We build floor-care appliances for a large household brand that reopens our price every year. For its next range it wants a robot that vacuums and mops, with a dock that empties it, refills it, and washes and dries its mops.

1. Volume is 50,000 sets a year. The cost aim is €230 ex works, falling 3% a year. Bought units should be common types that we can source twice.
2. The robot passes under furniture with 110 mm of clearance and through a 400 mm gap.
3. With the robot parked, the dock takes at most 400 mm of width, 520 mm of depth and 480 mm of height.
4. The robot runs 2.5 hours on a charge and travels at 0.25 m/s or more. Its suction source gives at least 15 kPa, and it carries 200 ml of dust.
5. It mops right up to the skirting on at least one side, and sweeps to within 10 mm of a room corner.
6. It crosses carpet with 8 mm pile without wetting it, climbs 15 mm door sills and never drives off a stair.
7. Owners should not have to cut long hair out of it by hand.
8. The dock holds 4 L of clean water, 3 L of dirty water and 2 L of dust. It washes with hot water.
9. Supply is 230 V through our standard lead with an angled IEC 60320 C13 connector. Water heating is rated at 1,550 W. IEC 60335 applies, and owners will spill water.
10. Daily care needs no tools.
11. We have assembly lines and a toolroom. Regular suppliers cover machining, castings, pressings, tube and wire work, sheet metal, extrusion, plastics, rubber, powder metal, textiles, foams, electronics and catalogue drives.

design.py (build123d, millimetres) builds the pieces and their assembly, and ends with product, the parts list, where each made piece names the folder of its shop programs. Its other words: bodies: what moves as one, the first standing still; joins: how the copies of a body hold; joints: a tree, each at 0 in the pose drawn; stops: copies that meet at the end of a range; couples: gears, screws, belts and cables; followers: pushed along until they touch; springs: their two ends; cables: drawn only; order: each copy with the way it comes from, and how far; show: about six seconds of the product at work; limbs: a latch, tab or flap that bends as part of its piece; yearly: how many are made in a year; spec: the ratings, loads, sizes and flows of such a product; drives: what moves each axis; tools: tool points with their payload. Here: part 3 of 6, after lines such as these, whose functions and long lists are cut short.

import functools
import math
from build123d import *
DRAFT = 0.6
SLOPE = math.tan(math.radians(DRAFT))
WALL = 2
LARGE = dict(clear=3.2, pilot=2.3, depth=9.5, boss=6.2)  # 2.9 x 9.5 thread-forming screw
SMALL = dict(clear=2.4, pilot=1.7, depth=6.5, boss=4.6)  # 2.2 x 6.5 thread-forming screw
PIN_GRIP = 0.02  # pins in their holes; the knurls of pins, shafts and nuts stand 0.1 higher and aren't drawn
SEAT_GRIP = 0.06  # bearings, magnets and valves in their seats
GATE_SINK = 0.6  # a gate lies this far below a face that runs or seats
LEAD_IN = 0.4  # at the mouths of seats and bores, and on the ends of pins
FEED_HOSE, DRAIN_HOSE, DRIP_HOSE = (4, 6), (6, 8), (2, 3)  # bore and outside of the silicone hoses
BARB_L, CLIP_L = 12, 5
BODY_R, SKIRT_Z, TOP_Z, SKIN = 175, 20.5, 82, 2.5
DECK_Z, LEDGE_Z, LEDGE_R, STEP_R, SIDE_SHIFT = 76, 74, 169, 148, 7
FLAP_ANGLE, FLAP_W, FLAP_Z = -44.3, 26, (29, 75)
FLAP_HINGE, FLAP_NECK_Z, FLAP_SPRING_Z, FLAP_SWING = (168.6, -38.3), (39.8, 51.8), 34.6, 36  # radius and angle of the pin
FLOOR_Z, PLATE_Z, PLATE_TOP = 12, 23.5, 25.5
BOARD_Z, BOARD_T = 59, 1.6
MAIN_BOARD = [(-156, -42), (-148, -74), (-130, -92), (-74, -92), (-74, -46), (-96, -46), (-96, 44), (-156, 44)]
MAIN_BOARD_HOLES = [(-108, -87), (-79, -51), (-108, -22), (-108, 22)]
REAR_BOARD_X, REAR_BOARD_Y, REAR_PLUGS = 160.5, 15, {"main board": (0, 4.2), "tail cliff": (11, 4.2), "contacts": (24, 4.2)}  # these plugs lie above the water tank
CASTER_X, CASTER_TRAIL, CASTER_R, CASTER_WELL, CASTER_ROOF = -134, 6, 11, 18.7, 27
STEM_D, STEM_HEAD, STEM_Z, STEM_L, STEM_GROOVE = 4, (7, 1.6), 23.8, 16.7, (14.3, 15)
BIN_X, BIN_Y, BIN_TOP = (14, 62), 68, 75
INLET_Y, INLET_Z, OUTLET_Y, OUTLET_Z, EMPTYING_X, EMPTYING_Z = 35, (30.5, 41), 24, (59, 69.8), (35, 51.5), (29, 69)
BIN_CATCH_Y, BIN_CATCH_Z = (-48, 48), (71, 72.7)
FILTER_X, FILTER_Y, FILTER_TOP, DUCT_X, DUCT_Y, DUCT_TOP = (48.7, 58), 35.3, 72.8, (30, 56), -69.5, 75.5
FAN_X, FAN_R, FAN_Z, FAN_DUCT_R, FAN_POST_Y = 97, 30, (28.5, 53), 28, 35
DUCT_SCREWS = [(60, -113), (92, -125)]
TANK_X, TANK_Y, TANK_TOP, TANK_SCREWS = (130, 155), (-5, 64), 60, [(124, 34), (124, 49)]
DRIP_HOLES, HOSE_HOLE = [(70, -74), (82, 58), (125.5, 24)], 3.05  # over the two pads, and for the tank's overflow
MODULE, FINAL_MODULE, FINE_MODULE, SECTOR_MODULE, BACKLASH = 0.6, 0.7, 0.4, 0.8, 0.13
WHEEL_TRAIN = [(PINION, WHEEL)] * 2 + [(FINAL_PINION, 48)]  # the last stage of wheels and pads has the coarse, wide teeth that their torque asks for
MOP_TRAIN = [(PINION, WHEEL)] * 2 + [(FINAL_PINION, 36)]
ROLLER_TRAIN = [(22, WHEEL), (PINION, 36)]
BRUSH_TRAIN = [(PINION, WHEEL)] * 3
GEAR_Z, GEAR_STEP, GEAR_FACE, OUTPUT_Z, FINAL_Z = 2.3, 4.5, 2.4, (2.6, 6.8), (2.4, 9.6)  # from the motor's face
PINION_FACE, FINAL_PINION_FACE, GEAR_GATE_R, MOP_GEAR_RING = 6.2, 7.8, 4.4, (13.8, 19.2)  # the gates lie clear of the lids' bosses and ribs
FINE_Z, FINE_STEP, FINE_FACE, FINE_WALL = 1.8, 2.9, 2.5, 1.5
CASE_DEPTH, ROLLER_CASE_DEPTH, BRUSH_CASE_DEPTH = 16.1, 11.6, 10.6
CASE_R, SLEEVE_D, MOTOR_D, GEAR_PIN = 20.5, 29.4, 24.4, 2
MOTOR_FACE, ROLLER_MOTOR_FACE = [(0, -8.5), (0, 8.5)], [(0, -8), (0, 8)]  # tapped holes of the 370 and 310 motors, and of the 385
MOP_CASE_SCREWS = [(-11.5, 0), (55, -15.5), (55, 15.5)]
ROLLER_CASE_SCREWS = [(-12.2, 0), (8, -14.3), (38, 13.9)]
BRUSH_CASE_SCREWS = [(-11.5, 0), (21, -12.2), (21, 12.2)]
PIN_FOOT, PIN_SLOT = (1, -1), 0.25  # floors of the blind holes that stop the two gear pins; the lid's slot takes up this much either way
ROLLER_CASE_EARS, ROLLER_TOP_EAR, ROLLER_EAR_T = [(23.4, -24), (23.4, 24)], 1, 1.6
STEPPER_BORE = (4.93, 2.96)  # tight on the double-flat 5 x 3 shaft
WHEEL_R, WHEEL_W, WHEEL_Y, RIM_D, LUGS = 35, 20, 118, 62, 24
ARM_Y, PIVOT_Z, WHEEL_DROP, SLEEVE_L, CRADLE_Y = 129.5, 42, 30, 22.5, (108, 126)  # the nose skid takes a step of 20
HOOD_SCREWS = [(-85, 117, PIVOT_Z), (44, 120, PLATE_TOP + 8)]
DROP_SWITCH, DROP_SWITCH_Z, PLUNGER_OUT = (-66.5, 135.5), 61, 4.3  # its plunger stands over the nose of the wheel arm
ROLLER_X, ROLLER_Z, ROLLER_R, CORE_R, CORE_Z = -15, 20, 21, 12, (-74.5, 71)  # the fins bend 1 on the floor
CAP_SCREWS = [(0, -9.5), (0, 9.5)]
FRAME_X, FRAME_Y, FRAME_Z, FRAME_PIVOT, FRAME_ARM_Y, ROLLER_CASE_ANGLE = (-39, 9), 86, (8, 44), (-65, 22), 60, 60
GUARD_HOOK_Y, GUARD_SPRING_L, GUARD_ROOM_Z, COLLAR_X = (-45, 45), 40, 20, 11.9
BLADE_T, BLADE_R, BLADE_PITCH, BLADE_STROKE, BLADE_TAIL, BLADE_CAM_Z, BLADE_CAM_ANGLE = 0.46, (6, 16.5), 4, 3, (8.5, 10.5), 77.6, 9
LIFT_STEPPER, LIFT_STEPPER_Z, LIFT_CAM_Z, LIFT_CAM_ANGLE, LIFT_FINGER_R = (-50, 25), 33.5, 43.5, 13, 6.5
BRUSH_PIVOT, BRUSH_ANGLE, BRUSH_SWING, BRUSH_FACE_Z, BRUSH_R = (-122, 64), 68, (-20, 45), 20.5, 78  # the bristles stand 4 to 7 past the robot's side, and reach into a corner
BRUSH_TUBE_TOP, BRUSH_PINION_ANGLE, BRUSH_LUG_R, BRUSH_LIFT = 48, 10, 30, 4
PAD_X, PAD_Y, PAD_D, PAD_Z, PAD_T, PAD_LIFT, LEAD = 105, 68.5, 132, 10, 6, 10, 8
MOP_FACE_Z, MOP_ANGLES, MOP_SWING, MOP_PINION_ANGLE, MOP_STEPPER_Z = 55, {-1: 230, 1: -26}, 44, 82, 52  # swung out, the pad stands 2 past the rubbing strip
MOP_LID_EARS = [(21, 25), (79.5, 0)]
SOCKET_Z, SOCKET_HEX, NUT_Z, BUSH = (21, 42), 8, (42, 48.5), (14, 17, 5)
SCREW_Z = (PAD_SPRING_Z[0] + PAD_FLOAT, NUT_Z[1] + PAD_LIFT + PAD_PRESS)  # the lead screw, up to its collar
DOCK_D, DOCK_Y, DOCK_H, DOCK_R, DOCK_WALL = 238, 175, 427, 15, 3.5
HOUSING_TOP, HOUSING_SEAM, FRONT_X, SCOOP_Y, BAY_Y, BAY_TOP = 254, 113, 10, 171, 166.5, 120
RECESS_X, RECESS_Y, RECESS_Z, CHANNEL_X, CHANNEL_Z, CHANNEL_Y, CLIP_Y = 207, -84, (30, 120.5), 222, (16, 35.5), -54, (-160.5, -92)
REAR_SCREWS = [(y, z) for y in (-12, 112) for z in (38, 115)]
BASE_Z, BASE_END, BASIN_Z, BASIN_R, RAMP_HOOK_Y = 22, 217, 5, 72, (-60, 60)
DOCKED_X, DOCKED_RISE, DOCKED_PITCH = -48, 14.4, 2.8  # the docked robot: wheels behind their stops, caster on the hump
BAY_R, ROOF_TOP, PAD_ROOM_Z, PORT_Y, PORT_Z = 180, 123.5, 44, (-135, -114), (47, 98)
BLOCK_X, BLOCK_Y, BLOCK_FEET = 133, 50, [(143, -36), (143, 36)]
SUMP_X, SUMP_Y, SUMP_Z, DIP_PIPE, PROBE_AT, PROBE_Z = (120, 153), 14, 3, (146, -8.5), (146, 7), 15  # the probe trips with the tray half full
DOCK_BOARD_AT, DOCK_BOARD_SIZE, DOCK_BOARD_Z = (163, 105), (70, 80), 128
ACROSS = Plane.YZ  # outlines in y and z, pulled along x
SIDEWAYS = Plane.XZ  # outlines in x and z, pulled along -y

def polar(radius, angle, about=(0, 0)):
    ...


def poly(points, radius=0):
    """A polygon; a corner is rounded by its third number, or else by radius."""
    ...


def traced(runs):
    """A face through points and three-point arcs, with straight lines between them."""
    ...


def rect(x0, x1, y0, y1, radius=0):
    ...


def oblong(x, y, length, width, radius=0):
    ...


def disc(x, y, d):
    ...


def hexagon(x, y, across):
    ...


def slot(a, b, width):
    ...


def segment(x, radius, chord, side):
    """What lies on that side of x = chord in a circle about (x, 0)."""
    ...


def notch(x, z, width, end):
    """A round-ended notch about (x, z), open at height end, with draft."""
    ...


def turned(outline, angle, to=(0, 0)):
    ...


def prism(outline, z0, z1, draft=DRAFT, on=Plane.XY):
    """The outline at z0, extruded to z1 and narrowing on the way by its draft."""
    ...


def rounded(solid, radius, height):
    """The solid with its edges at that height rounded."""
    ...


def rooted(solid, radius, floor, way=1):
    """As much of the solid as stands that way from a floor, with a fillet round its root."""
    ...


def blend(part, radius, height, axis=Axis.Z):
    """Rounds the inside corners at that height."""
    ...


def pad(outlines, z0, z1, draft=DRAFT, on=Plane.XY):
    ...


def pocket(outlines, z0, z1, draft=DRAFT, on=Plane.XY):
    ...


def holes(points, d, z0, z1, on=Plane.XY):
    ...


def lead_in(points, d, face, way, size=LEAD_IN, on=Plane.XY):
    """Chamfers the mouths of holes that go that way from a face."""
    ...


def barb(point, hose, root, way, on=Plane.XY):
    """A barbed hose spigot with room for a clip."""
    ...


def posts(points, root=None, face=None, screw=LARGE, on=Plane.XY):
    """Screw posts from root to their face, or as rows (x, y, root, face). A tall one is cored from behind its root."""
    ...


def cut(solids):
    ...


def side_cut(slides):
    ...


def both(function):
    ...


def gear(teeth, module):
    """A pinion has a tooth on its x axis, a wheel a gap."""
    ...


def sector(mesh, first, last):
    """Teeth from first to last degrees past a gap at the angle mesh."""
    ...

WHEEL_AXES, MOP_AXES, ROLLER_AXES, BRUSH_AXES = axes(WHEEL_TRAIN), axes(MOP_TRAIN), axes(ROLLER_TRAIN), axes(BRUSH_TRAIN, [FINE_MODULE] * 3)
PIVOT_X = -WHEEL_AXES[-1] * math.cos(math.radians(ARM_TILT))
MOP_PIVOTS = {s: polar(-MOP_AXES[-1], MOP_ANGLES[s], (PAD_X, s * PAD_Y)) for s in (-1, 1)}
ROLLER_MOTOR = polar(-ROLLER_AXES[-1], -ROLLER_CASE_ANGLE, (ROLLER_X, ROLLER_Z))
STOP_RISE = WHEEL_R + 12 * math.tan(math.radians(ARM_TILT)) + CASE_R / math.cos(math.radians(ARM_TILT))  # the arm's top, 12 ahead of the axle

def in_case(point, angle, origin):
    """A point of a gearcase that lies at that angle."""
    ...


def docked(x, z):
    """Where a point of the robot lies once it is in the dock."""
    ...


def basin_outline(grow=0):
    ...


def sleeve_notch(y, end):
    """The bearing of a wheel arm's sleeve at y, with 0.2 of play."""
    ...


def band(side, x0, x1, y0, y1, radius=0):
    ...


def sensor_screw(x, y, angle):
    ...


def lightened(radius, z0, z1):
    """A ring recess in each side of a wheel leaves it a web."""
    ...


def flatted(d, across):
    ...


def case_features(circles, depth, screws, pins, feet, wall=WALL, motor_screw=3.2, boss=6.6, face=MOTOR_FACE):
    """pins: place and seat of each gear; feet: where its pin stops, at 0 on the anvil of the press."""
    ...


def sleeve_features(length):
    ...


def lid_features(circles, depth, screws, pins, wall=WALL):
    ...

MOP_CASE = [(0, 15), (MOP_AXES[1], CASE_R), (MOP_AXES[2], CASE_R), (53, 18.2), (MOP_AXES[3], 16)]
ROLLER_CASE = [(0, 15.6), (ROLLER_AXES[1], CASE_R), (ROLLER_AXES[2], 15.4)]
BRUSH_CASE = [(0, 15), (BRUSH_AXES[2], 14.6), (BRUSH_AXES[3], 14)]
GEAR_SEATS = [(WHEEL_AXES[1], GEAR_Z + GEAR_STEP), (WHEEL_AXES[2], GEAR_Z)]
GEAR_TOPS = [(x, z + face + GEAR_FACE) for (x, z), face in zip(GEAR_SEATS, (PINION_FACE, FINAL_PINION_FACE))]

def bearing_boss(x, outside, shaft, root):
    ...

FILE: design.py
def make_wheel_gear():
    teeth = WHEEL_TRAIN[2][1]
    with BuildPart() as part:
        pad(gear(teeth, FINAL_MODULE), *FINAL_Z, 0)
        lightened(FINAL_MODULE * teeth / 2, *FINAL_Z)
        pad(disc(0, 0, 5.6), FINAL_Z[1], 11.1)
        pad(disc(0, 0, 12), FINAL_Z[0], 0, 0)
        pocket(disc(0, 0, 9.6) - disc(0, 0, 5.6), FINAL_Z[1], 1.8)
        pad(disc(0, 0, 10.03), 0, LEAD_IN - 5, 0)  # 6800 bearing
        pad(disc(0, 0, 10.03), LEAD_IN - 5, -5, 45)
        pad(hexagon(0, 0, 7), -5, GATE_SINK - 13)  # the hub seats on the shoulder
        pocket(disc(0, 0, LARGE["pilot"] + 0.1), -13, 2)
        holes([(0, 0)], GEAR_PIN - PIN_GRIP, 2, 12)
        lead_in([(0, 0)], GEAR_PIN - PIN_GRIP, 11.1, -1, 0.3)
    return part.part


WHEEL_FACES = (WHEEL_Y - ARM_Y - WHEEL_W / 2, WHEEL_Y - ARM_Y, WHEEL_Y - ARM_Y + WHEEL_W / 2)


def wheel_rim():
    inner, middle, outer = WHEEL_FACES
    return [prism(disc(0, 0, RIM_D), middle, z) for z in (inner, outer)]


def make_wheel_hub():
    inner, middle, outer = WHEEL_FACES
    with BuildPart() as hub:
        add(wheel_rim())
        pocket(disc(0, 0, RIM_D - 4.6), outer, -13)
        pocket(disc(0, 0, RIM_D - 4.6), inner, -15)
        pad(disc(0, 0, 12), -13, -5)
        for web in (-13, -15):
            blend(hub, WALL / 2, web)
        pad([turned(rect(5, RIM_D / 2 - 1.5, -0.7, 0.7), a) for a in range(30, 390, 60)], -13, -6)
        pocket(hexagon(0, 0, 7.05), -5, -13)
        holes([(0, 0)], LARGE["clear"], -15, -13)
    return hub.part


def tread(row):
    pitch = 360 / LUGS
    start = lambda k: pitch * (k + row / 2)
    return traced([run for k in range(LUGS) for run in ([polar(WHEEL_R, start(k) + a * pitch) for a in (-0.29, 0, 0.29)], [polar(WHEEL_R - 2.2, start(k) + a * pitch) for a in (0.36, 0.5, 0.64)])])


def make_tyre():
    inner, middle, outer = WHEEL_FACES
    with BuildPart() as tyre:
        pad(tread(0), middle, inner)
        pad(tread(1), middle, outer)
        cut(wheel_rim())
    return tyre.part


@functools.cache
def make_right_hood():
    """Covers the wheel, closes the arm's bearings and carries its stop and the drop switch."""
    arch = lambda r, top: poly([(-r - 0.5, PLATE_TOP - 1), (r + 0.5, PLATE_TOP - 1), (r, top, 34), (-r, top, 34)])
    cross = lambda outline: prism(outline, -90, -160, 0, SIDEWAYS)
    with BuildPart() as hood:
        add(cross(arch(38.6, 73.8)) & prism(rect(-60, 60, 104.7, 131.6), PLATE_TOP + 8, 80))
        cut(cross(arch(36.7, 71.9)) & prism(rect(-60, 60, 106.7, 129.6), PLATE_TOP, 80))
        pad(rect(PIVOT_X - 18, -33, CRADLE_Y[0], CRADLE_Y[1] + 3), PIVOT_Z, PIVOT_Z + 17.5)
        pocket(rect(PIVOT_X - 16, -30, CRADLE_Y[0] + 2.5, CRADLE_Y[1] + 0.7), PLATE_TOP + 7, PIVOT_Z + 15.5)
        cut(cross(arch(36.7, 71.9)) & prism(rect(-60, 60, 106.7, 129.6), PLATE_TOP, 80))
        for y in CRADLE_Y:
            pocket(sleeve_notch(y, PIVOT_Z - 1), -y + 1, -y - 4, 0, SIDEWAYS)
        room = poly([(-50, 20), (22.5, 20), (22, STOP_RISE), (-12, STOP_RISE), (-12.3, 61.5), (-50, 61.5)])
        cut(prism(room, -128, -140, 0, SIDEWAYS) - prism(rect(-100, 100, 100, CRADLE_Y[1] + 2.4), PIVOT_Z - 10, 80, -DRAFT))  # for the arm
        pocket(rect(-45, -30, CRADLE_Y[0] - 0.6, 140), PLATE_TOP, PIVOT_Z)
        pocket(rect(-41, -29.5, CRADLE_Y[1] - 1, 140), PLATE_TOP, PIVOT_Z + 15.5)
        pad(rect(-12, 14, 130, 141, 1), STOP_RISE, STOP_RISE + WALL, 0)
        pad(rect(DROP_SWITCH[0] - 4, DROP_SWITCH[0] + 4, CRADLE_Y[1] + 0.7, 140.5, 1), DROP_SWITCH_Z - WALL, DROP_SWITCH_Z, 0)  # the switch's shelf
        posts([sensor_screw(*DROP_SWITCH, -90)], PIVOT_Z + 17.5, DROP_SWITCH_Z + 6, SMALL)
        pocket(disc(*MOP_PIVOTS[1], SLEEVE_D + 5.2), PLATE_TOP, 56)  # clears the mop unit's tube
        holes([DROP_SWITCH], 3.4, DROP_SWITCH_Z - WALL, DROP_SWITCH_Z)
        for (x, y, z), to in zip(HOOD_SCREWS, (PIVOT_X - 17.2, 38.2)):
            pad(poly([(to, y - 5), (to, y + 5), (x + math.copysign(3.4, x), y + 5, 3), (x + math.copysign(3.4, x), y - 5, 3)]), z, z + WALL, 0)
            holes([(x, y)], LARGE["clear"], z, z + WALL)
    return hood.part


def make_left_hood():
    with BuildPart() as hood:
        add(mirror(make_right_hood(), Plane.XZ, mode=Mode.PRIVATE))
    return hood.part


# ---------------------------------------------------------------- Caster (from its swivel axis)
def caster_slides():
    return [(f"{'+-'[s > 0]}Y", [prism(disc(CASTER_TRAIL, CASTER_R, 3 - PIN_GRIP), s * 5, s * 50, 0, SIDEWAYS)]) for s in (-1, 1)]

def make_caster_fork(slides=True):
    under = CASTER_ROOF - 0.5 - WALL
    with BuildPart() as fork:
        pad(disc(0, 0, 2 * CASTER_WELL - 1.4), under + WALL, under, 0)
        cheek = [(-9, 10, 3.6), (14, 10, 1.2), (14, 7.3, 1.2), (-6.6, 7.3, 1.2)]
        pad(poly(cheek + [(x, -y, r) for x, y, r in cheek[::-1]]), under, 7)
        blend(fork, WALL / 2, under)
        pocket(rect(-12, -4, -12, 12), 7, 9)  # the wall between the cheeks is a scraper
        pad(disc(0, 0, 8.6), STEM_Z, CASTER_ROOF, 0)  # it swivels on this small face
        holes([(0, 0)], STEM_D - 0.03, STEM_Z, CASTER_ROOF)
        if slides:
            side_cut(caster_slides())
    return fork.part


def make_caster_wheel():
    with BuildPart() as wheel:
        with BuildSketch(Plane.XZ):
            crown = lambda s: [(CASTER_R - 1.6, s * 7), (CASTER_R - 0.5, s * 3.5), (CASTER_R, 0)]
            add(traced([[(1.58, 0)], [(1.66, -7)], crown(-1), crown(1)[::-1], [(1.66, 7)]]))
        revolve(axis=Axis.Z)
        for s in (-1, 1):
            pocket(disc(0, 0, 15.4) - disc(0, 0, 7), s * 7, s * 1, 1)
    return wheel.part


def make_caster_stem():
    with BuildPart() as stem:
        profile = [(0, -STEM_HEAD[1]), (STEM_HEAD[0] / 2, -STEM_HEAD[1]), (STEM_HEAD[0] / 2, 0), (STEM_D / 2, 0), (STEM_D / 2, STEM_GROOVE[0]), (1.6, STEM_GROOVE[0]),
                      (1.6, STEM_GROOVE[1]), (STEM_D / 2, STEM_GROOVE[1]), (STEM_D / 2, STEM_L - 0.3), (STEM_D / 2 - 0.3, STEM_L), (0, STEM_L)]  # groove for DIN 6799 3.2
        with BuildSketch(Plane.XZ):
            add(poly(profile))
        revolve(axis=Axis.Z)
    return stem.part


# ---------------------------------------------------------------- Roller unit
def frame_ears():
    return [in_case(p, -ROLLER_CASE_ANGLE, ROLLER_MOTOR) for p in ROLLER_CASE_EARS]


def inlet_outline(inset=0):
    return rect(inset - INLET_Y - 3.5, INLET_Y + 3.5 - inset, INLET_Z[0] - 3.2 + inset, INLET_Z[1] + 3, 3)


def frame_slides(whole=False):
    """The slide for the throat also forms the outside of its collar."""
    window = prism(rect(-INLET_Y, INLET_Y, *INLET_Z, 3), 2, 50, -DRAFT, ACROSS)
    if whole:
        window += prism(rect(-INLET_Y - 4, INLET_Y + 4, FRAME_Z[0], FRAME_Z[1] + 1), FRAME_X[1] - 1.5, 50, 0, ACROSS)
    pins = lambda s: [prism(disc(*FRAME_PIVOT, 3 - PIN_GRIP), s * (FRAME_ARM_Y - 4), s * 130, 0, SIDEWAYS)]
    return [("+X", [window]), ("-Y", pins(1) + [prism(disc(*p, SMALL["pilot"]), FRAME_Y - 6, 130, 0, SIDEWAYS) for p in frame_ears()]), ("+Y", pins(-1))]


def make_roller_frame(slides=True):
    (x0, x1), (z0, z1) = FRAME_X, FRAME_Z
    tunnel = lambda i: prism(poly([(x0 + i, z0), (x1 - i, z0), (x1 - i - 0.4, z1 - i, 2.5 - i), (x0 + i + 0.4, z1 - i, 22 - i)]), -100, 100, 0, SIDEWAYS)
    finger = LIFT_STEPPER[0] + LIFT_FINGER_R, LIFT_STEPPER[1]
    nose = LIFT_CAM_Z - (LIFT_FINGER_R - 1) * math.tan(math.radians(LIFT_CAM_ANGLE))
    with BuildPart() as frame:
        add(tunnel(0) & prism(rect(-60, 60, -FRAME_Y, FRAME_Y), z0 - 0.5, 60))
        pad([rect(x0 - WALL, x1 + WALL, y - 5.5, y + 5.5) for y in GUARD_HOOK_Y], z0, z0 + WALL, 0)
        pad([oblong(ROLLER_X, y + s * 5, x1 - x0 + 2 * WALL + 2.6, 1.4) for y in GUARD_HOOK_Y for s in (-1, 1)], z0, z0 + WALL, 0)  # cheeks that locate the guard's hooks
        pad(inlet_outline(-0.1), x1 - 1.5, COLLAR_X, DRAFT, ACROSS)  # collar for the seal
        (fx, fz), (rx, rz) = frame_ears()
        pad(rect(fx - 2.2, x0 + 1, -FRAME_Y, 7.5 - FRAME_Y), fz - 2.4, fz + 2.4)
        pad(rect(rx - 2.6, rx + 2.6, -FRAME_Y, 8 - FRAME_Y), z0, rz + 2.4)
        pad(both(lambda s: band(s, FRAME_PIVOT[0] - 4, x0 + 1, FRAME_ARM_Y - 2, FRAME_ARM_Y + 2.1)), FRAME_PIVOT[1] - 4, FRAME_PIVOT[1] + 4)
        pad(rect(finger[0] - 1.8, -14, finger[1] - 1.8, finger[1] + 1.8), 46.5, 50.5)
        add(prism(rect(-60, -14, finger[1] - 1.8, finger[1] + 1.8), 46.5, z0, -DRAFT) & prism(poly([(x0 - 0.1, z0), (0, z0), (0, 47), (x0 - 0.45, 47)]), -60, 60, 0, SIDEWAYS))
        pad(disc(*finger, 2), nose, 47, -8)
        cut(tunnel(WALL) & prism(rect(-60, 60, WALL - FRAME_Y, FRAME_Y - WALL), z0 - 0.5, 60))
        pocket(notch(ROLLER_X, ROLLER_Z, 25.8, 0), FRAME_Y - 4, FRAME_Y + 1, 0, SIDEWAYS)
        pocket(rect(ROLLER_X - 7.1, ROLLER_X + 7.1, FRAME_Y - 4, FRAME_Y + 1), ROLLER_Z + 7.05, 0, -DRAFT)
        if slides:
            side_cut(frame_slides())
    return frame.part


def make_roller_guard():
    (x0, x1), z0 = FRAME_X, FRAME_Z[0]
    with BuildPart() as guard:
        pad([rect(x0 - 4, x1 + 2, -FRAME_Y, FRAME_Y, 3), *(oblong(x1 + 2, y, 4, GUARD_SPRING_L + 6) for y in GUARD_HOOK_Y)], z0, z0 - WALL, 0)
        holes([(ROLLER_X, ROLLER_Z)], 25.8, FRAME_Y - 6, FRAME_Y, SIDEWAYS)
        pocket(rect(ROLLER_X - 18, ROLLER_X + 18, -80, 80, 3), z0, z0 - WALL, 0)
        pad(rect(ROLLER_X + 19, ROLLER_X + 20.6, -80, 80), z0 - WALL, 1.5, 2)  # lip
        nose = poly([(x0 - 7.5, z0 + 2.4), (x0 - 4, z0 - WALL), (x0 - 2.5, z0 - WALL), (x0 - 2.5, z0 - 0.8), (x0 - 6, z0 + 3.5), (x0 - 7.4, z0 + 3.5)])  # rides up on a sill
        add([prism(nose, -y1 - 1, 1 - y0, 0, SIDEWAYS) & prism(rect(-60, 0, y0, y1), z0 - 3, FLOOR_Z) for y0, y1 in ((-82, -68), (-22, 22), (68, 82))])
        pad(rect(ROLLER_X - 6.9, ROLLER_X + 6.9, FRAME_Y - WALL, FRAME_Y), z0, ROLLER_Z - 7.1)
        for edge, way in ((x0 - WALL - 0.1, -1), (x1 + WALL + 0.1, 1)):
            hook = poly([(edge + way * a, z0 + b) for a, b in ((0.1, -1), (1.5, -1), (1.3, 4.6), (0.2, 4.6), (-0.7, 2.7), (-0.7, 2.05), (0, 2.05))])
            for y in GUARD_HOOK_Y:
                add(prism(hook, -y - 5, -y + 5, 0, SIDEWAYS) & prism(rect(-60, 60, y - 4, y + 4), z0 - 1.5, 20))
                pocket(rect(*sorted((edge + way * 0.1, edge - way * 1.6)), y - GUARD_SPRING_L / 2, y + GUARD_SPRING_L / 2), z0, z0 - WALL, 0)  # leaves a springy strip under the hook
    return guard.part


def make_roller_case():
    with BuildPart() as case:
        pad(slot(*ROLLER_CASE_EARS, 7), 0, ROLLER_EAR_T, 0)
        case_features(ROLLER_CASE, ROLLER_CASE_DEPTH, ROLLER_CASE_SCREWS, [(ROLLER_AXES[1], GEAR_Z)], [0], WALL, 2.7, 10.2, ROLLER_MOTOR_FACE)
        bearing_boss(ROLLER_AXES[2], 21, 12, WALL / 4)
        pad(disc(*ROLLER_CASE_EARS[ROLLER_TOP_EAR], 4.6), 0, -0.37, 0)  # meets the frame's drafted wall
        holes(ROLLER_CASE_EARS, SMALL["clear"], -1, WALL)
    return case.part


def make_roller_case_lid():
    with BuildPart() as lid:
        lid_features(ROLLER_CASE, ROLLER_CASE_DEPTH, ROLLER_CASE_SCREWS, [(ROLLER_AXES[1], GEAR_Z + PINION_FACE + GEAR_FACE)])
        pad(oblong(ROLLER_AXES[2] + 7.5, 0, 1.6, 7), ROLLER_CASE_DEPTH, OUTPUT_Z[1] + 0.3)
    return lid.part


def make_roller_gear():
    with BuildPart() as part:
        pad(gear(ROLLER_TRAIN[1][1], MODULE), *OUTPUT_Z, 0)
        pad(disc(0, 0, 14), OUTPUT_Z[0], 0, 0)
        pad(disc(0, 0, 12.03), 0, LEAD_IN - 5, 0)  # 6801 bearing
        pad(disc(0, 0, 12.03), LEAD_IN - 5, -5, 45)
        pocket(turned(oblong(0, 0, 6.4, 6.4), ROLLER_CASE_ANGLE), -5, OUTPUT_Z[1] - 1.8)
    return part.part


FIN_ANGLES = (45, 135, 225, 315)


def dovetail(play):
    return [(7.6 - play, -2.2 - play), (CORE_R - 1, -1 - play), (CORE_R - 1, 1 + play), (7.6 - play, 2.2 + play)]


def fin_section():
    a, b, c, d = dovetail(0)
    return [a, b, (ROLLER_R, -0.5), (ROLLER_R, 0.5), c, d]


def core_section():
    """Outline and bore of the extruded core: a slot and spring channel for the blades, and four dovetails."""
    arc = lambda first, last: [polar(CORE_R, first + (last - first) * k / 8) for k in range(9)]
    half = BLADE_T + 0.07
    outline = [(CORE_R, -half), (9.6, -half), (9.6, -2), (BLADE_R[0] - 0.2, -2), (BLADE_R[0] - 0.2, 2), (9.6, 2), (9.6, half), (CORE_R, half)]
    for first, angle in zip((6, 50, 140, 230), FIN_ANGLES):
        a, b, c, d = dovetail(0)
        outline += arc(first, angle - 5) + [in_case(p, angle, (0, 0)) for p in (b, a, d, c)]
    return outline + arc(320, 354), [(-4, -4), (4, -4), (4, 4), (-4, 4)]


def make_roller_core():
    outline, bore = core_section()
    with BuildPart() as core:
        pad(poly(outline) - poly(bore), *CORE_Z, 0)
        for end, way in zip(CORE_Z, (1, -1)):
            holes(CAP_SCREWS, 1.8, end, end + way * 6)
    return core.part


def make_roller_fin():
    with BuildPart() as fin:
        pad(poly(fin_section()), *CORE_Z, 0)
    return fin.part


def make_drive_cap():
    z = CORE_Z[0]
    with BuildPart() as cap:
        pad(disc(0, 0, 28), z, z - 2.5, 0)
        pad(oblong(0, 0, 7.8, 7.8), z, z + 8)
        holes(CAP_SCREWS, SMALL["clear"], z, z - 2.5)
        pad(oblong(0, 0, 6.2, 6.2), z - 2.5, z - 14, 2.5)  # tapered, so that the roller tilts out
        pad(disc(0, 0, 14.4) - disc(0, 0, 11.6), z - 2.5, z - 5.7, 0)  # keeps the bearing in its seat
        pocket(oblong(0, 0, 4, 4), z + 8, z - 1)
        pocket(disc(0, 0, 2.4), z - 1, z - 12, 0)
        pocket(rect(10.4, 12.6, -BLADE_T - 0.1, BLADE_T + 0.1), z, z - 2.5, 0)
    return cap.part


def make_idle_cap():
    z = CORE_Z[1]
    with BuildPart() as cap:
        pad(disc(0, 0, 28), z, z + 2.5, 0)
        pad(oblong(0, 0, 7.8, 7.8), z, z - 8)
        holes(CAP_SCREWS, SMALL["clear"], z, z + 2.5)
        pad(disc(0, 0, 6), z + 2.5, BLADE_CAM_Z - 0.7, 0)
        holes([(0, 0)], 2.95, z - 2, z + 9)
        pocket(disc(0, 0, 3.5), z - 8, z - 2)
        pocket(rect(BLADE_TAIL[0] - 0.1, BLADE_TAIL[1] + 0.1, -BLADE_T - 0.1, BLADE_T + 0.1), z, z + 2.5, 0)
    return cap.part


BLADE_BEVEL, BLADE_LAND, BLADE_CAM_D, BLADE_JOURNAL, BLADE_LEAF_L = 10, 0.1, (22, 6, 3.1), (81, 90), 133


def blade_outline(sliding):
    """x along the roller, y outward. The sliding blade has a tail for the cam; both leave room for its spring."""
    (z0, z1), (root, tip), (t0, t1) = CORE_Z, BLADE_R, BLADE_TAIL
    start, tail = (z0 + BLADE_STROKE, BLADE_CAM_Z + t0 * math.tan(math.radians(BLADE_CAM_ANGLE))) if sliding else (z0, z1 + 2.4)
    teeth = [(x + a, r) for x in range(60, -67, -BLADE_PITCH) for a, r in ((1.4, 12.5), (0.7, tip), (-0.7, tip), (-1.4, 12.5))]  # the gaps are narrower than the stroke up to the tips
    return [(z0 + 12, root), (z1, root), (z1, t0), (tail, t0), (tail, t1), (z1, t1), (z1, 12.5), *teeth, (z0 - 2, 12.5), (z0 - 2, 10.5), (start, 10.5), (start, 9.8), (z0 + 12, 9.8)]


def blade_features(sliding):
    pad(poly(blade_outline(sliding)), 0, BLADE_T, 0)
    land, flat = BLADE_LAND, (BLADE_T - BLADE_LAND) / math.tan(math.radians(BLADE_BEVEL))
    cut = [(BLADE_R[1], land), (BLADE_R[1] + 1, land), (BLADE_R[1] + 1, 1), (BLADE_R[1] - flat, 1), (BLADE_R[1] - flat, BLADE_T)]
    pocket(poly(cut if sliding else [(y, BLADE_T - z) for y, z in cut]), -90, 90, 0, ACROSS)


def make_fixed_blade():
    with BuildPart() as blade:
        blade_features(False)
    return blade.part


def make_sliding_blade():
    with BuildPart() as blade:
        blade_features(True)
    return blade.part


def swash(z, angle, way):
    """All that lies above (1) or below (-1) a plane through z on the axis that rises toward +x."""
    rise = 20 * math.tan(math.radians(angle))
    return prism(poly([(-20, z - rise), (20, z + rise), (20, z + way * 30), (-20, z + way * 30)]), -20, 20, 0, SIDEWAYS)


def make_blade_cam(stock=0):
    (outside, journal, bore), (z0, z1) = BLADE_CAM_D, BLADE_JOURNAL
    with BuildPart() as cam:
        pad(disc(0, 0, outside), z0, 74)
        cut(swash(BLADE_CAM_Z, BLADE_CAM_ANGLE, -1))
        pad(disc(0, 0, journal + 2 * stock), z1, z0, -DRAFT if stock else 0)  # runs in an HF0608 one-way clutch
        pocket(disc(0, 0, bore), z1, 70, -DRAFT)
    return cam.part


def make_bearing_block():
    with BuildPart() as block:
        pad(oblong(0, 0, 20, 20, 3), FRAME_Y - WALL - 0.25, 81.2, 0)
        pad(oblong(0, 0, 14, 14, 2), FRAME_Y - WALL - 0.25, 91)
        pad(disc(0, 0, 11), 91, 97.5)
        pocket(disc(0, 0, 10.1), 81.2, 89.4)
        pocket(disc(0, 0, 7.5), 89.4, 92.5)
        holes([(0, 0)], 7 - SEAT_GRIP, 81, 95.5)  # 683 bearing
        holes([(0, 0)], 5, 81, 96.2)
    return block.part


def make_lift_cam():
    top = LIFT_CAM_Z - LIFT_STEPPER_Z
    with BuildPart() as cam:
        pad(disc(0, 0, 15), top - 3.6, top + 3)
        cut(swash(top, LIFT_CAM_ANGLE, 1))
        pad(disc(0, 0, 8.6), top - 3.6, 1.7)
        pad(rect(-1.3, 1.3, -12.5, -7), top - 3.6, top - 1.4, 0)  # the stepper finds its zero by running this against the frame
        pocket(flatted(*STEPPER_BORE), 1.7, 8.2, 0)
        pocket(segment(0, 6.1, 1, 1) - disc(0, 0, 8.7), top - 3.6, top - 1.4, 0)
    return cam.part


def make_inlet_seal():
    """A thin lip of 30 Shore A that lies on the bin with about 1 N, so that the roller still floats; the suction presses it tight."""
    mouth = lambda grow: rect(-INLET_Y - grow, INLET_Y + grow, INLET_Z[0] - grow, INLET_Z[1] + grow, 3 + grow)
    with BuildPart() as seal:
        pad(mouth(1.6), 0, 0.9, 0)
        pad(mouth(1.6), 0.9, 2.9, -38)
        pocket(mouth(0), 0, 0.9, 0)
        pocket(mouth(0.5), 0.9, 2.9, -38)
    return seal.part


# ---------------------------------------------------------------- Side brush (z points down from its motor's face)
FINE_SEATS = [(BRUSH_AXES[1], FINE_Z + 0.1), (BRUSH_AXES[2], FINE_Z + FINE_STEP)]
BRUSH_SLEEVE, BRUSH_GEAR_Z = BRUSH_TUBE_TOP - BRUSH_FACE_Z, (7.7, 10.4)
BRUSH_HUB_Z, BRUSH_SQUARE_END, BRUSH_STUB = (12.4, 16.5), 14.4, (4, 1.8)  # the hub stays 4 above the floor; a washer clamps it on the square, which carries the torque
TUFT_D, TUFT_ROOT, TUFT_Z, TUFT_ANGLES = 1.8, (11, 19), 14.8, (0, 120, 240)


def make_brush_arm():
    with BuildPart() as arm:
        case_features(BRUSH_CASE, BRUSH_CASE_DEPTH, BRUSH_CASE_SCREWS, FINE_SEATS, [0, 0], FINE_WALL, 2.2)
        sleeve_features(BRUSH_SLEEVE)
        pad(disc(BRUSH_AXES[3], 0, BRUSH_STUB[0] + 3), FINE_WALL, FINE_Z + FINE_FACE + 0.1, 0)  # upper bearing of the output gear
        holes([(BRUSH_AXES[3], 0)], BRUSH_STUB[0] + 0.12, FINE_WALL, 10)
        lead_in([(BRUSH_AXES[3], 0)], BRUSH_STUB[0] + 0.12, FINE_Z + FINE_FACE + 0.1, -1, 0.3)
        pocket(rect(-20, -10, -2.5, 2.5), -BRUSH_SLEEVE, 3 - BRUSH_SLEEVE, 0)  # keyway
    return arm.part


def make_brush_arm_lid():
    with BuildPart() as lid:
        lid_features(BRUSH_CASE, BRUSH_CASE_DEPTH, BRUSH_CASE_SCREWS, [(x, z + FINE_FACE + FINE_STEP + 0.2) for x, z in FINE_SEATS], FINE_WALL)
        holes([(BRUSH_AXES[3], 0)], 7.15, 0, 20)
        lead_in([(BRUSH_AXES[3], 0)], 7.15, BRUSH_CASE_DEPTH, 1, 0.3)
    return lid.part


def make_brush_gear():
    z = BRUSH_GEAR_Z[0]
    with BuildPart() as part:
        pad(gear(BRUSH_TRAIN[2][1], FINE_MODULE), *BRUSH_GEAR_Z, 0)
        pad(disc(0, 0, 7), z + 1, BRUSH_HUB_Z[0], 0)
        pad(disc(0, 0, BRUSH_STUB[0]), z, BRUSH_STUB[1] - 0.2, 0)
        pad(oblong(0, 0, 4.6, 4.6), BRUSH_HUB_Z[0], BRUSH_SQUARE_END - GATE_SINK, 0)
        holes([(0, 0)], SMALL["pilot"], 0, 20)
    return part.part


def make_side_brush(drilled=True):
    z0, z1 = BRUSH_HUB_Z
    with BuildPart() as brush:
        pad(disc(0, 0, 13.5), z1, z0, 4)
        pad([turned(rect(0, TUFT_ROOT[1], -2.1, 2.1), a) for a in TUFT_ANGLES], z1, z0 + 0.7, 4)
        pocket(oblong(0, 0, 4.65, 4.65), z0, z1, 0)
        holes([(0, 0)], 7.4, BRUSH_SQUARE_END, z1)
        if drilled:
            cut([Rot(0, 0, a) * prism(disc(0, TUFT_Z, TUFT_D), *TUFT_ROOT, 0, ACROSS) for a in TUFT_ANGLES])
    return brush.part


def make_tuft():
    """Nylon bristles, as they lie bent on the floor; free, their tips hang 4 lower."""
    start, floor = TUFT_ROOT[1], BRUSH_FACE_Z
    profile = poly([(start, TUFT_Z - 0.3), (66, floor - 0.8), (BRUSH_R + 1, floor - 0.6), (BRUSH_R + 1, floor), (65, floor), (start, TUFT_Z + 0.7)])
    fan = [p for k in (-1, 0, 1) for p in ((40, 1.9 * k - 0.7), (BRUSH_R, 5 * k - 1.4), (BRUSH_R, 5 * k + 1.4), (40, 1.9 * k + 0.7))]
    with BuildPart() as tuft:
        pad(disc(0, TUFT_Z, TUFT_D + 0.1), TUFT_ROOT[0] + 0.6, start + 1, 0, ACROSS)
        add(prism(profile, -10, 10, 0, SIDEWAYS) & prism(poly([(start + 0.5, -0.5), *fan, (start + 0.5, 0.5)]), 0, floor + 1, 0))
    return tuft.part


def make_brush_sector():
    """z up from the sleeve's end, x along the arm."""
    with BuildPart() as part:
        pad([sector(BRUSH_PINION_ANGLE - BRUSH_ANGLE, -BRUSH_SWING[1] - 9, 9 - BRUSH_SWING[0]), disc(0, 0, SLEEVE_D + 4), rect(0, BRUSH_LUG_R + 2, -1.5, 3.5)], 0, 3, 0)
        pad(disc(0, 0, MOTOR_D + 0.24 + 2 * SLOPE * BRUSH_SLEEVE), 0, -4)  # bonded into the sleeve
        pad(rect(-14.2, -11, -2.5, 2.5), 0, -2.8, 0)  # key
        pocket(disc(0, 0, 20.4), -4, 3)
    return part.part


# ---------------------------------------------------------------- Mop units
def make_mop_case():
    x, end = MOP_AXES[3], PLATE_Z - MOP_FACE_Z
    with BuildPart() as case:
        case_features(MOP_CASE, CASE_DEPTH, MOP_CASE_SCREWS, GEAR_SEATS, PIN_FOOT)
        sleeve_features(9)
        pad(disc(x, 0, 21.9), 0, end)
        pocket(disc(x, 0, BUSH[1] + 0.02), WALL, WALL - BUSH[2])
        holes([(x, 0)], BUSH[1] - SEAT_GRIP, end, end + BUSH[2] + WALL)
        holes([(x, 0)], BUSH[1] + 1, end, end + WALL)
        pocket(disc(x, 0, 15.6), WALL - BUSH[2], end)
        lead_in([(x, 0)], BUSH[1] + 0.02, WALL, -1)
        lead_in([(x, 0)], BUSH[1] - SEAT_GRIP, end + WALL, 1, 0.3)
        lead_in([(x, 0)], BUSH[1] + 1, end, 1, 0.3)
    return case.part


def mop_lid_features():
    lid_features(MOP_CASE, CASE_DEPTH, MOP_CASE_SCREWS, GEAR_TOPS)
    pad(oblong(MOP_AXES[3] + MOP_GEAR_RING[1] / 2 + 0.8, 0, 1.6, 4), CASE_DEPTH, FINAL_Z[1] + 0.3)  # holds the output gear down by its rim


def make_left_mop_lid():
    with BuildPart() as lid:
        pad([slot(MOP_LID_EARS[0], (21, 0), 8), slot(MOP_LID_EARS[1], (60, 0), 8)], CASE_DEPTH, CASE_DEPTH + WALL, 0)
        mop_lid_features()
        holes(MOP_LID_EARS, LARGE["clear"], 0, 20)
    return lid.part


def make_right_mop_lid():
    with BuildPart() as lid:
        pad(sector(MOP_PINION_ANGLE - MOP_ANGLES[1], -MOP_SWING - 9, 9), CASE_DEPTH, CASE_DEPTH + 4.4, 0)
        pocket(disc(0, 0, 41), CASE_DEPTH + 4.4, CASE_DEPTH + WALL, 0)  # the teeth stand on a rim
        mop_lid_features()
        pad(disc(0, 0, 6) - disc(0, 0, 3), CASE_DEPTH + WALL, DECK_Z + 1.5 - MOP_FACE_Z)  # upper pivot
    return lid.part


def make_mop_gear():
    with BuildPart() as part:
        pad(gear(MOP_TRAIN[2][1], FINAL_MODULE), *FINAL_Z, 0)
        pocket(disc(0, 0, MOP_GEAR_RING[1]) - disc(0, 0, MOP_GEAR_RING[0]), FINAL_Z[1], FINAL_Z[0] + WALL, 5)
        pad(disc(0, 0, 16.6), FINAL_Z[0], WALL + 0.05, 0)
        pad(disc(0, 0, BUSH[0] - 0.15), WALL + 0.05, NUT_Z[0] - MOP_FACE_Z)
        pocket(disc(0, 0, 10.2), NUT_Z[0] - MOP_FACE_Z, NUT_Z[1] - MOP_FACE_Z, 0)
        pocket(disc(0, 0, 9.8), NUT_Z[1] - MOP_FACE_Z, FINAL_Z[1], -DRAFT)
    return part.part


def make_pad_socket():
    z0, z1 = SOCKET_Z
    with BuildPart() as socket:
        for z in SOCKET_Z:
            pad(disc(0, 0, BUSH[0] - 0.1), (z0 + z1) / 2, z)
        pocket(hexagon(0, 0, SOCKET_HEX + 0.3), z0, z0 + 9)
        pocket(disc(0, 0, 5.9), z0 + 10, z0 + 9)
        pocket(disc(0, 0, 7.3), SCREW_Z[0], z0 + 10)  # the magnet floats between a ledge and the lead screw
        pocket(disc(0, 0, 8), z1, SCREW_Z[0])
        lead_in([(0, 0)], 8, z1, -1)
    return socket.part


def make_pad_holder():
    z = PAD_Z + PAD_T
    with BuildPart() as holder:
        pad(disc(0, 0, PAD_D - 2), z, z + 2, 0)
        pad(disc(0, 0, PAD_D - 2) - disc(0, 0, PAD_D - 6), z + 2, z + 3, 0)
        pad(disc(0, 0, 104) - disc(0, 0, 101), z + 2, z + 3.4, 0)
        pad([turned(rect(8, 51.2, -0.7, 0.7), a) for a in range(30, 390, 60)], z + 2, z + 3.2, 0)
        pocket([turned(rect(57.4, 61, -4, 4, 1), a) for a in range(0, 360, 12)], z, z + 2, 0)
        pocket([turned(slot((22, 0), (43, 0), 11), a) for a in range(0, 360, 60)], z, z + 2, 0)  # water drips through
        pad(disc(0, 0, 30) - disc(0, 0, 26), z, z - 4)
        pad(hexagon(0, 0, SOCKET_HEX), z + 2, SOCKET_Z[0] + 5.8)
        pad(disc(0, 0, 5.5), SOCKET_Z[0] + 5.8, SOCKET_Z[0] + 7.6, 0)
        holes([(0, 0)], LARGE["pilot"], SOCKET_Z[0] + 8, z + 1.5)
    return holder.part


def make_mop_pad():
    with BuildPart() as part:
        pad(disc(0, 0, PAD_D) - disc(0, 0, 29.2), PAD_Z, PAD_Z + PAD_T, 0)
    return part.part


# ---------------------------------------------------------------- Bin, air and water
def bin_slides():
    bar = sum(EMPTYING_Z) / 2  # keeps the flap from being sucked in
    catches = [rect(y - 4.4, y + 4.4, *BIN_CATCH_Z) for y in BIN_CATCH_Y]
    return [("-X", [prism(o, BIN_X[0] + 4, -30, -DRAFT, ACROSS) for o in (rect(-INLET_Y, INLET_Y, *INLET_Z, 3), *catches)]),
            ("+X", [prism(o, BIN_X[1] - 4, 100, -DRAFT, ACROSS) for o in (rect(-OUTLET_Y, OUTLET_Y, *OUTLET_Z, 3), *catches)]),
            ("-Y", [prism(rect(*EMPTYING_X, *sorted((end, bar + math.copysign(1.2, end - bar))), 3), BIN_Y - 4, 110, -DRAFT, SIDEWAYS) for end in EMPTYING_Z])]


def make_dust_bin(slides=True):
    with BuildPart() as part:
        pad(rect(*BIN_X, -BIN_Y, BIN_Y, 6), BIN_TOP, PLATE_TOP)
        chamfer(part.faces().sort_by(Axis.Z)[0].edges(), 1.2)  # leads it in past the seals
        pocket(rect(BIN_X[0] + 1.6, BIN_X[1] - 1.6, 1.6 - BIN_Y, BIN_Y - 1.6, 4.4), BIN_TOP, PLATE_TOP + 1.6)
        blend(part, 0.8, PLATE_TOP + 1.6)
        for s in (-1, 1):  # guides for the filter
            x, y = FILTER_X[0], FILTER_Y + 0.2
            guide = [(x, FILTER_Y - 3, 0), (x, y, 1.3), (BIN_X[1] - 1, y, 0), (BIN_X[1] - 1, y + 1.6, 0), (x - 1.6, y + 1.6, 2.9), (x - 1.6, FILTER_Y - 3, 0)]
            pad(poly([(a, s * b, radius) for a, b, radius in guide]), FILTER_TOP, PLATE_TOP + 1, -DRAFT)
        if slides:
            side_cut(bin_slides())
    return part.part


BIN_WALLS = {-1: BIN_X[0] + 1.6, 1: BIN_X[1] - 1.6}


def bin_lid_slides():
    return [(f"{'-+'[s > 0]}X", [prism(rect(y - 4.5, y + 4.5, BIN_CATCH_Z[0], BIN_TOP), x - s * 0.5, x + s * 40, 0, ACROSS) for y in BIN_CATCH_Y]) for s, x in BIN_WALLS.items()]


def make_bin_lid(slides=True):
    """The bin is lifted by its lid, which snaps into windows that its own tabs close."""
    (x0, x1), (low, high) = BIN_WALLS.values(), BIN_CATCH_Z
    with BuildPart() as lid:
        pad(rect(*BIN_X, -BIN_Y, BIN_Y, 6), BIN_TOP, BIN_TOP + 1.8, 0)
        pad(rect(x0, x1, 1.6 - BIN_Y, BIN_Y - 1.6, 4.4) - rect(x0 + 1.4, x1 - 1.4, 3 - BIN_Y, BIN_Y - 3, 3), BIN_TOP, BIN_TOP - 2)
        pad([oblong(x - s * 0.7, y, 1.4, 13) for s, x in BIN_WALLS.items() for y in BIN_CATCH_Y], BIN_TOP, low - 1.5)
        add(both(lambda s: rooted(rounded(prism(band(s, 21, 45, 8, 30, 6), BIN_TOP, BIN_TOP - 9), 2.4, BIN_TOP - 9), 0.8, BIN_TOP, -1)))  # finger wells
        cut(both(lambda s: rounded(prism(band(s, 22.6, 43.4, 9.6, 28.4, 4.4), BIN_TOP + 1.8, BIN_TOP - 7.4), 0.8, BIN_TOP - 7.4)))
        if slides:
            barbs = [poly([(x + s * out, z) for out, z in ((-0.2, low + 0.05), (0.45, high - 0.6), (0.45, high - 0.25), (-0.2, high + 0.1))]) for s, x in BIN_WALLS.items()]
            add([prism(barb, -y - 4, -y + 4, 0, SIDEWAYS) for barb in barbs for y in BIN_CATCH_Y])
    return lid.part


def make_bin_flap():
    with BuildPart() as flap:
        pad(rect(EMPTYING_X[0] - 3, EMPTYING_X[1] + 1.5, EMPTYING_Z[0] - 1.5, EMPTYING_Z[1] + 1.5, 2), 0, 1.2, 0)
    return flap.part


def make_inlet_flap():
    """Hangs over the inlet inside the bin, and keeps the dirt in when the fan stops."""
    with BuildPart() as flap:
        pad(rect(-INLET_Y - 2, INLET_Y + 2, INLET_Z[0] - 2, INLET_Z[1] + 8, 2), 0, 0.5, 0)
    return flap.part


def make_filter_seal():
    with BuildPart() as seal:
        pad(rect(0.8 - FILTER_Y, FILTER_Y - 0.8, PLATE_TOP + 1.7, FILTER_TOP, 1) - rect(3.8 - FILTER_Y, FILTER_Y - 3.8, PLATE_TOP + 4.7, FILTER_TOP - 3, 2), 0, 3.5, 0)
    return seal.part


def make_duct_seal():
    (x0, x1), floor = DUCT_X, PLATE_TOP + 0.05
    with BuildPart() as seal:
        pad(poly([(x0 - 2.5, floor), (x0 + 1.5, floor), (x0 + 1.5, 71.5, 2), (x1 - 1.5, 71.5, 2), (x1 - 1.5, floor), (x1 + 2.5, floor), (x1 + 2.5, DUCT_TOP, 2), (x0 - 2.5, DUCT_TOP, 2)]), 0, 3, 0)
    return seal.part


def fan_duct_plan(inset=0, front=BIN_X[1] + 2.8):
    r = FAN_DUCT_R - inset
    return traced([[(front, r)], [(front, -r)], [(FAN_X, -r), (FAN_X + r, 0), (FAN_X, r)]])


def make_fan_duct():
    z = FAN_Z[1] + 2.5
    with BuildPart() as duct:
        pad(fan_duct_plan(), z, 74.5)
        pad(slot((FAN_X, -FAN_POST_Y), (FAN_X, FAN_POST_Y), 8), z, z + WALL, 0)
        cut(rounded(prism(fan_duct_plan(WALL, 50), z, 72.5), WALL / 2, 72.5))
        holes(both(lambda s: (FAN_X, s * FAN_POST_Y)), LARGE["clear"], z, z + WALL)
    return duct.part


def make_fan_seal():
    with BuildPart() as seal:
        pad(fan_duct_plan(-0.5) - disc(FAN_X, 0, 30), FAN_Z[1], FAN_Z[1] + 3.5, 0)
    return seal.part


def make_fan_cushion():
    with BuildPart() as cushion:
        pad(disc(0, 0, 2 * FAN_R - 4) - disc(0, 0, 30), 0, 4, 0)
    return cushion.part


def make_outlet_seal():
    with BuildPart() as seal:
        pad(rect(-FAN_DUCT_R, FAN_DUCT_R, OUTLET_Z[0] - 3.2, OUTLET_Z[1] + 4.4, 2) - rect(-OUTLET_Y, OUTLET_Y, *OUTLET_Z, 3), 0, 4, 0)
    return seal.part

def make_emptying_duct():
    """From the bin's side to the flap; the chassis is its floor."""
    def plan(i, past):
        front, rear = polar(i - 15.5, FLAP_ANGLE + 90, polar(170.3 + past, FLAP_ANGLE)), polar(171.1 + past, FLAP_HINGE[1] + 3.5 - i / 3)
        x0, x1 = DUCT_X[0] + i, DUCT_X[1] - i
        outer, inner = 4 - i, 2 + i  # radii of the bends
        return poly([(x0, DUCT_Y + past), (x0, -88 + i / 2, outer), (54 + i / 3, -103.5 + i, outer), (95 + i / 3, -119.5 + i, outer), front, rear, (135 - i / 2, -92.5 - i, outer), (108 - i / 3, -97 - i, inner), (64 - i / 3, -80 - i, inner), (x1, -75 - i / 2, inner), (x1, DUCT_Y + past)])
    z = HOOD_SCREWS[1][2]
    with BuildPart() as duct:
        pad(plan(0, 0), PLATE_TOP, DUCT_TOP)
        pad([slot(p, (p[0] + 3, p[1] + 9), 7.6) for p in DUCT_SCREWS], z, z + WALL, 0)
        cut(rounded(prism(plan(1.8, 3), PLATE_TOP, DUCT_TOP - 1.8), 0.9, DUCT_TOP - 1.8))
        pocket(poly([(120, -106.5), (124.5, -116.5), (131, -122), (143, -103), (137.6, -99.6), (130, -100.4)]), DUCT_TOP, DUCT_TOP - 1.9, 0)  # the flap's hinge comes down through this, and the deck covers it
        holes(DUCT_SCREWS, LARGE["clear"], z, z + WALL)
    return duct.part


def make_water_tank():
    with BuildPart() as tank:
        pad(rect(*TANK_X, *TANK_Y, 7), TANK_TOP, PLATE_TOP)
        pocket(rect(TANK_X[0] + 1.4, TANK_X[1] - 1.4, TANK_Y[0] + 1.4, TANK_Y[1] - 1.4, 5.6), TANK_TOP, PLATE_TOP + 1.4)
    return tank.part


TANK_NIPPLES = [(140, 20, -90), (144, 44, -90), (146, 56, 170)]  # x, y and angle of the elbows for suction, refill and overflow; the last is also the vent


def make_water_tank_lid():
    with BuildPart() as lid:
        pad([rect(*TANK_X, *TANK_Y, 7), *(slot(p, (135, p[1]), 8) for p in TANK_SCREWS)], TANK_TOP, TANK_TOP + 1.6, 0)
        pad(rect(TANK_X[0] + 1.4, TANK_X[1] - 1.4, TANK_Y[0] + 1.4, TANK_Y[1] - 1.4, 5.6) - rect(TANK_X[0] + 2.6, TANK_X[1] - 2.6, TANK_Y[0] + 2.6, TANK_Y[1] - 2.6, 4.4), TANK_TOP, TANK_TOP - 2)
        holes(TANK_SCREWS, LARGE["clear"], TANK_TOP, 70)
        holes(TANK_NIPPLES, HOSE_HOLE, TANK_TOP, 70)
    return lid.part


CONTACT_OUTLINE, CONTACT_HOLES, CONTACT_T = (-7, 7, -7, 13.5), [((0, 10), SMALL["clear"]), ((4.2, -4.4), 1.4)], 0.46


def make_charging_contact():
    with BuildPart() as contact:
        pad(rect(*CONTACT_OUTLINE, 2), 0, CONTACT_T, 0)
        for at, d in CONTACT_HOLES:
            holes([at], d, 0, CONTACT_T)
    return contact.part


def make_main_board():
    with BuildPart() as board:
        pad(poly(MAIN_BOARD), 0, BOARD_T, 0)
        holes(MAIN_BOARD_HOLES, 2.7, 0, BOARD_T)
    return board.part


BEACON_BOARD = (84, 16)


def make_receiver_board():
    with BuildPart() as board:
        pad(oblong(0, 0, *BEACON_BOARD), 0, BOARD_T, 0)
        holes(both(lambda s: (s * REAR_BOARD_Y, 0)), 2.7, 0, BOARD_T)
    return board.part


# ================================================================ Dock: inside
def make_beacon_board():
    with BuildPart() as board:
        pad(oblong(0, 0, *BEACON_BOARD), 0, BOARD_T, 0)
        holes(both(lambda s: (s * REAR_BOARD_Y, 0)), 2.7, 0, BOARD_T)
    return board.part


DOCK_BOARD_HOLES = [(a * (DOCK_BOARD_SIZE[0] / 2 - 4), b * (DOCK_BOARD_SIZE[1] / 2 - 4)) for a in (-1, 1) for b in (-1, 1)]


def make_dock_board():
    with BuildPart() as board:
        pad(oblong(0, 0, *DOCK_BOARD_SIZE), 0, BOARD_T, 0)
        holes(DOCK_BOARD_HOLES, 3.2, 0, BOARD_T)
    return board.part


def make_wash_tray():
    pads = both(lambda s: (DOCKED_X + PAD_X, s * PAD_Y))
    below = lambda rise: prism(poly([docked(0, rise), docked(200, rise), (160, 0), (-50, 0)]), -200, 200, 0, SIDEWAYS)  # up to the docked robot's pads
    with BuildPart() as tray:
        add(rounded(prism(basin_outline(-0.8), BASIN_Z, BASE_Z - 1, -DRAFT), WALL, BASIN_Z))
        pocket(basin_outline(-2.6), BASIN_Z + WALL, BASE_Z, -DRAFT)
        add([prism(turned(slot((16, 0), (66, 0), 2), a, p), BASIN_Z + WALL, 30) & below(0.6) for p in pads for a in (0, 120, 240)])  # the pads scrub on these
        add([prism(disc(*polar(r, a + 12, p), 2.6), BASIN_Z + WALL, 30, 1) & below(0.3) for p in pads for a in (0, 120, 240) for r in (30, 42, 54)])
        pocket([rect(120, 135, y - 0.9, y + 0.9) for y in (-6, -2, 2, 6)], BASIN_Z + WALL, BASE_Z, -DRAFT)  # screen
    return tray.part


def sump_slides():
    """The barb is formed between two jaws."""
    (x, y), top = DIP_PIPE, BASE_Z + SKIN
    return [(f"{'-+'[s > 0]}X", [prism(rect(*sorted((x, x + s * 60)), y - 5, y + 5) - disc(x, y, 5), top, top + BARB_L, 0)]) for s in (-1, 1)]


def make_sump_cover():
    """Its dip pipe drains the basin from the lowest point."""
    top = BASE_Z + SKIN
    with BuildPart() as cover:
        pad(rect(BLOCK_X + DOCK_WALL + 0.5, SUMP_X[1] + 3, -SUMP_Y - 2.5, SUMP_Y + 2.5, 2), BASE_Z, top, 0)
        pad(disc(*DIP_PIPE, 8.4), BASE_Z, SUMP_Z + 1.4)
        barb(DIP_PIPE, DRAIN_HOSE, top, 1)
        pocket(disc(*DIP_PIPE, 4.8), SUMP_Z, top + BARB_L)
        holes([PROBE_AT], 8.1, BASE_Z, top)
    return cover.part


def liner_slides():
    port = prism(rect(*PORT_Y, PORT_Z[0] + 0.6, PORT_Z[1] - 0.6, 6), 104, -20, -DRAFT, ACROSS)
    return [("-X", [port]), ("+X", [prism(disc(*p, LARGE["pilot"]), RECESS_X - DOCK_WALL - 8, 250, 0, ACROSS) for p in REAR_SCREWS if p[1] > BAY_TOP / 2])]


def dock_board_screws():
    return [(DOCK_BOARD_AT[0] + x, DOCK_BOARD_AT[1] + y) for x, y in DOCK_BOARD_HOLES]


ROOF_HOLES = [(146, 4), (168, 4), (190, 4), (146, -125), (170, -125), (186, -100)]  # for hoses, low-voltage leads and the exhaust; they drain the roof
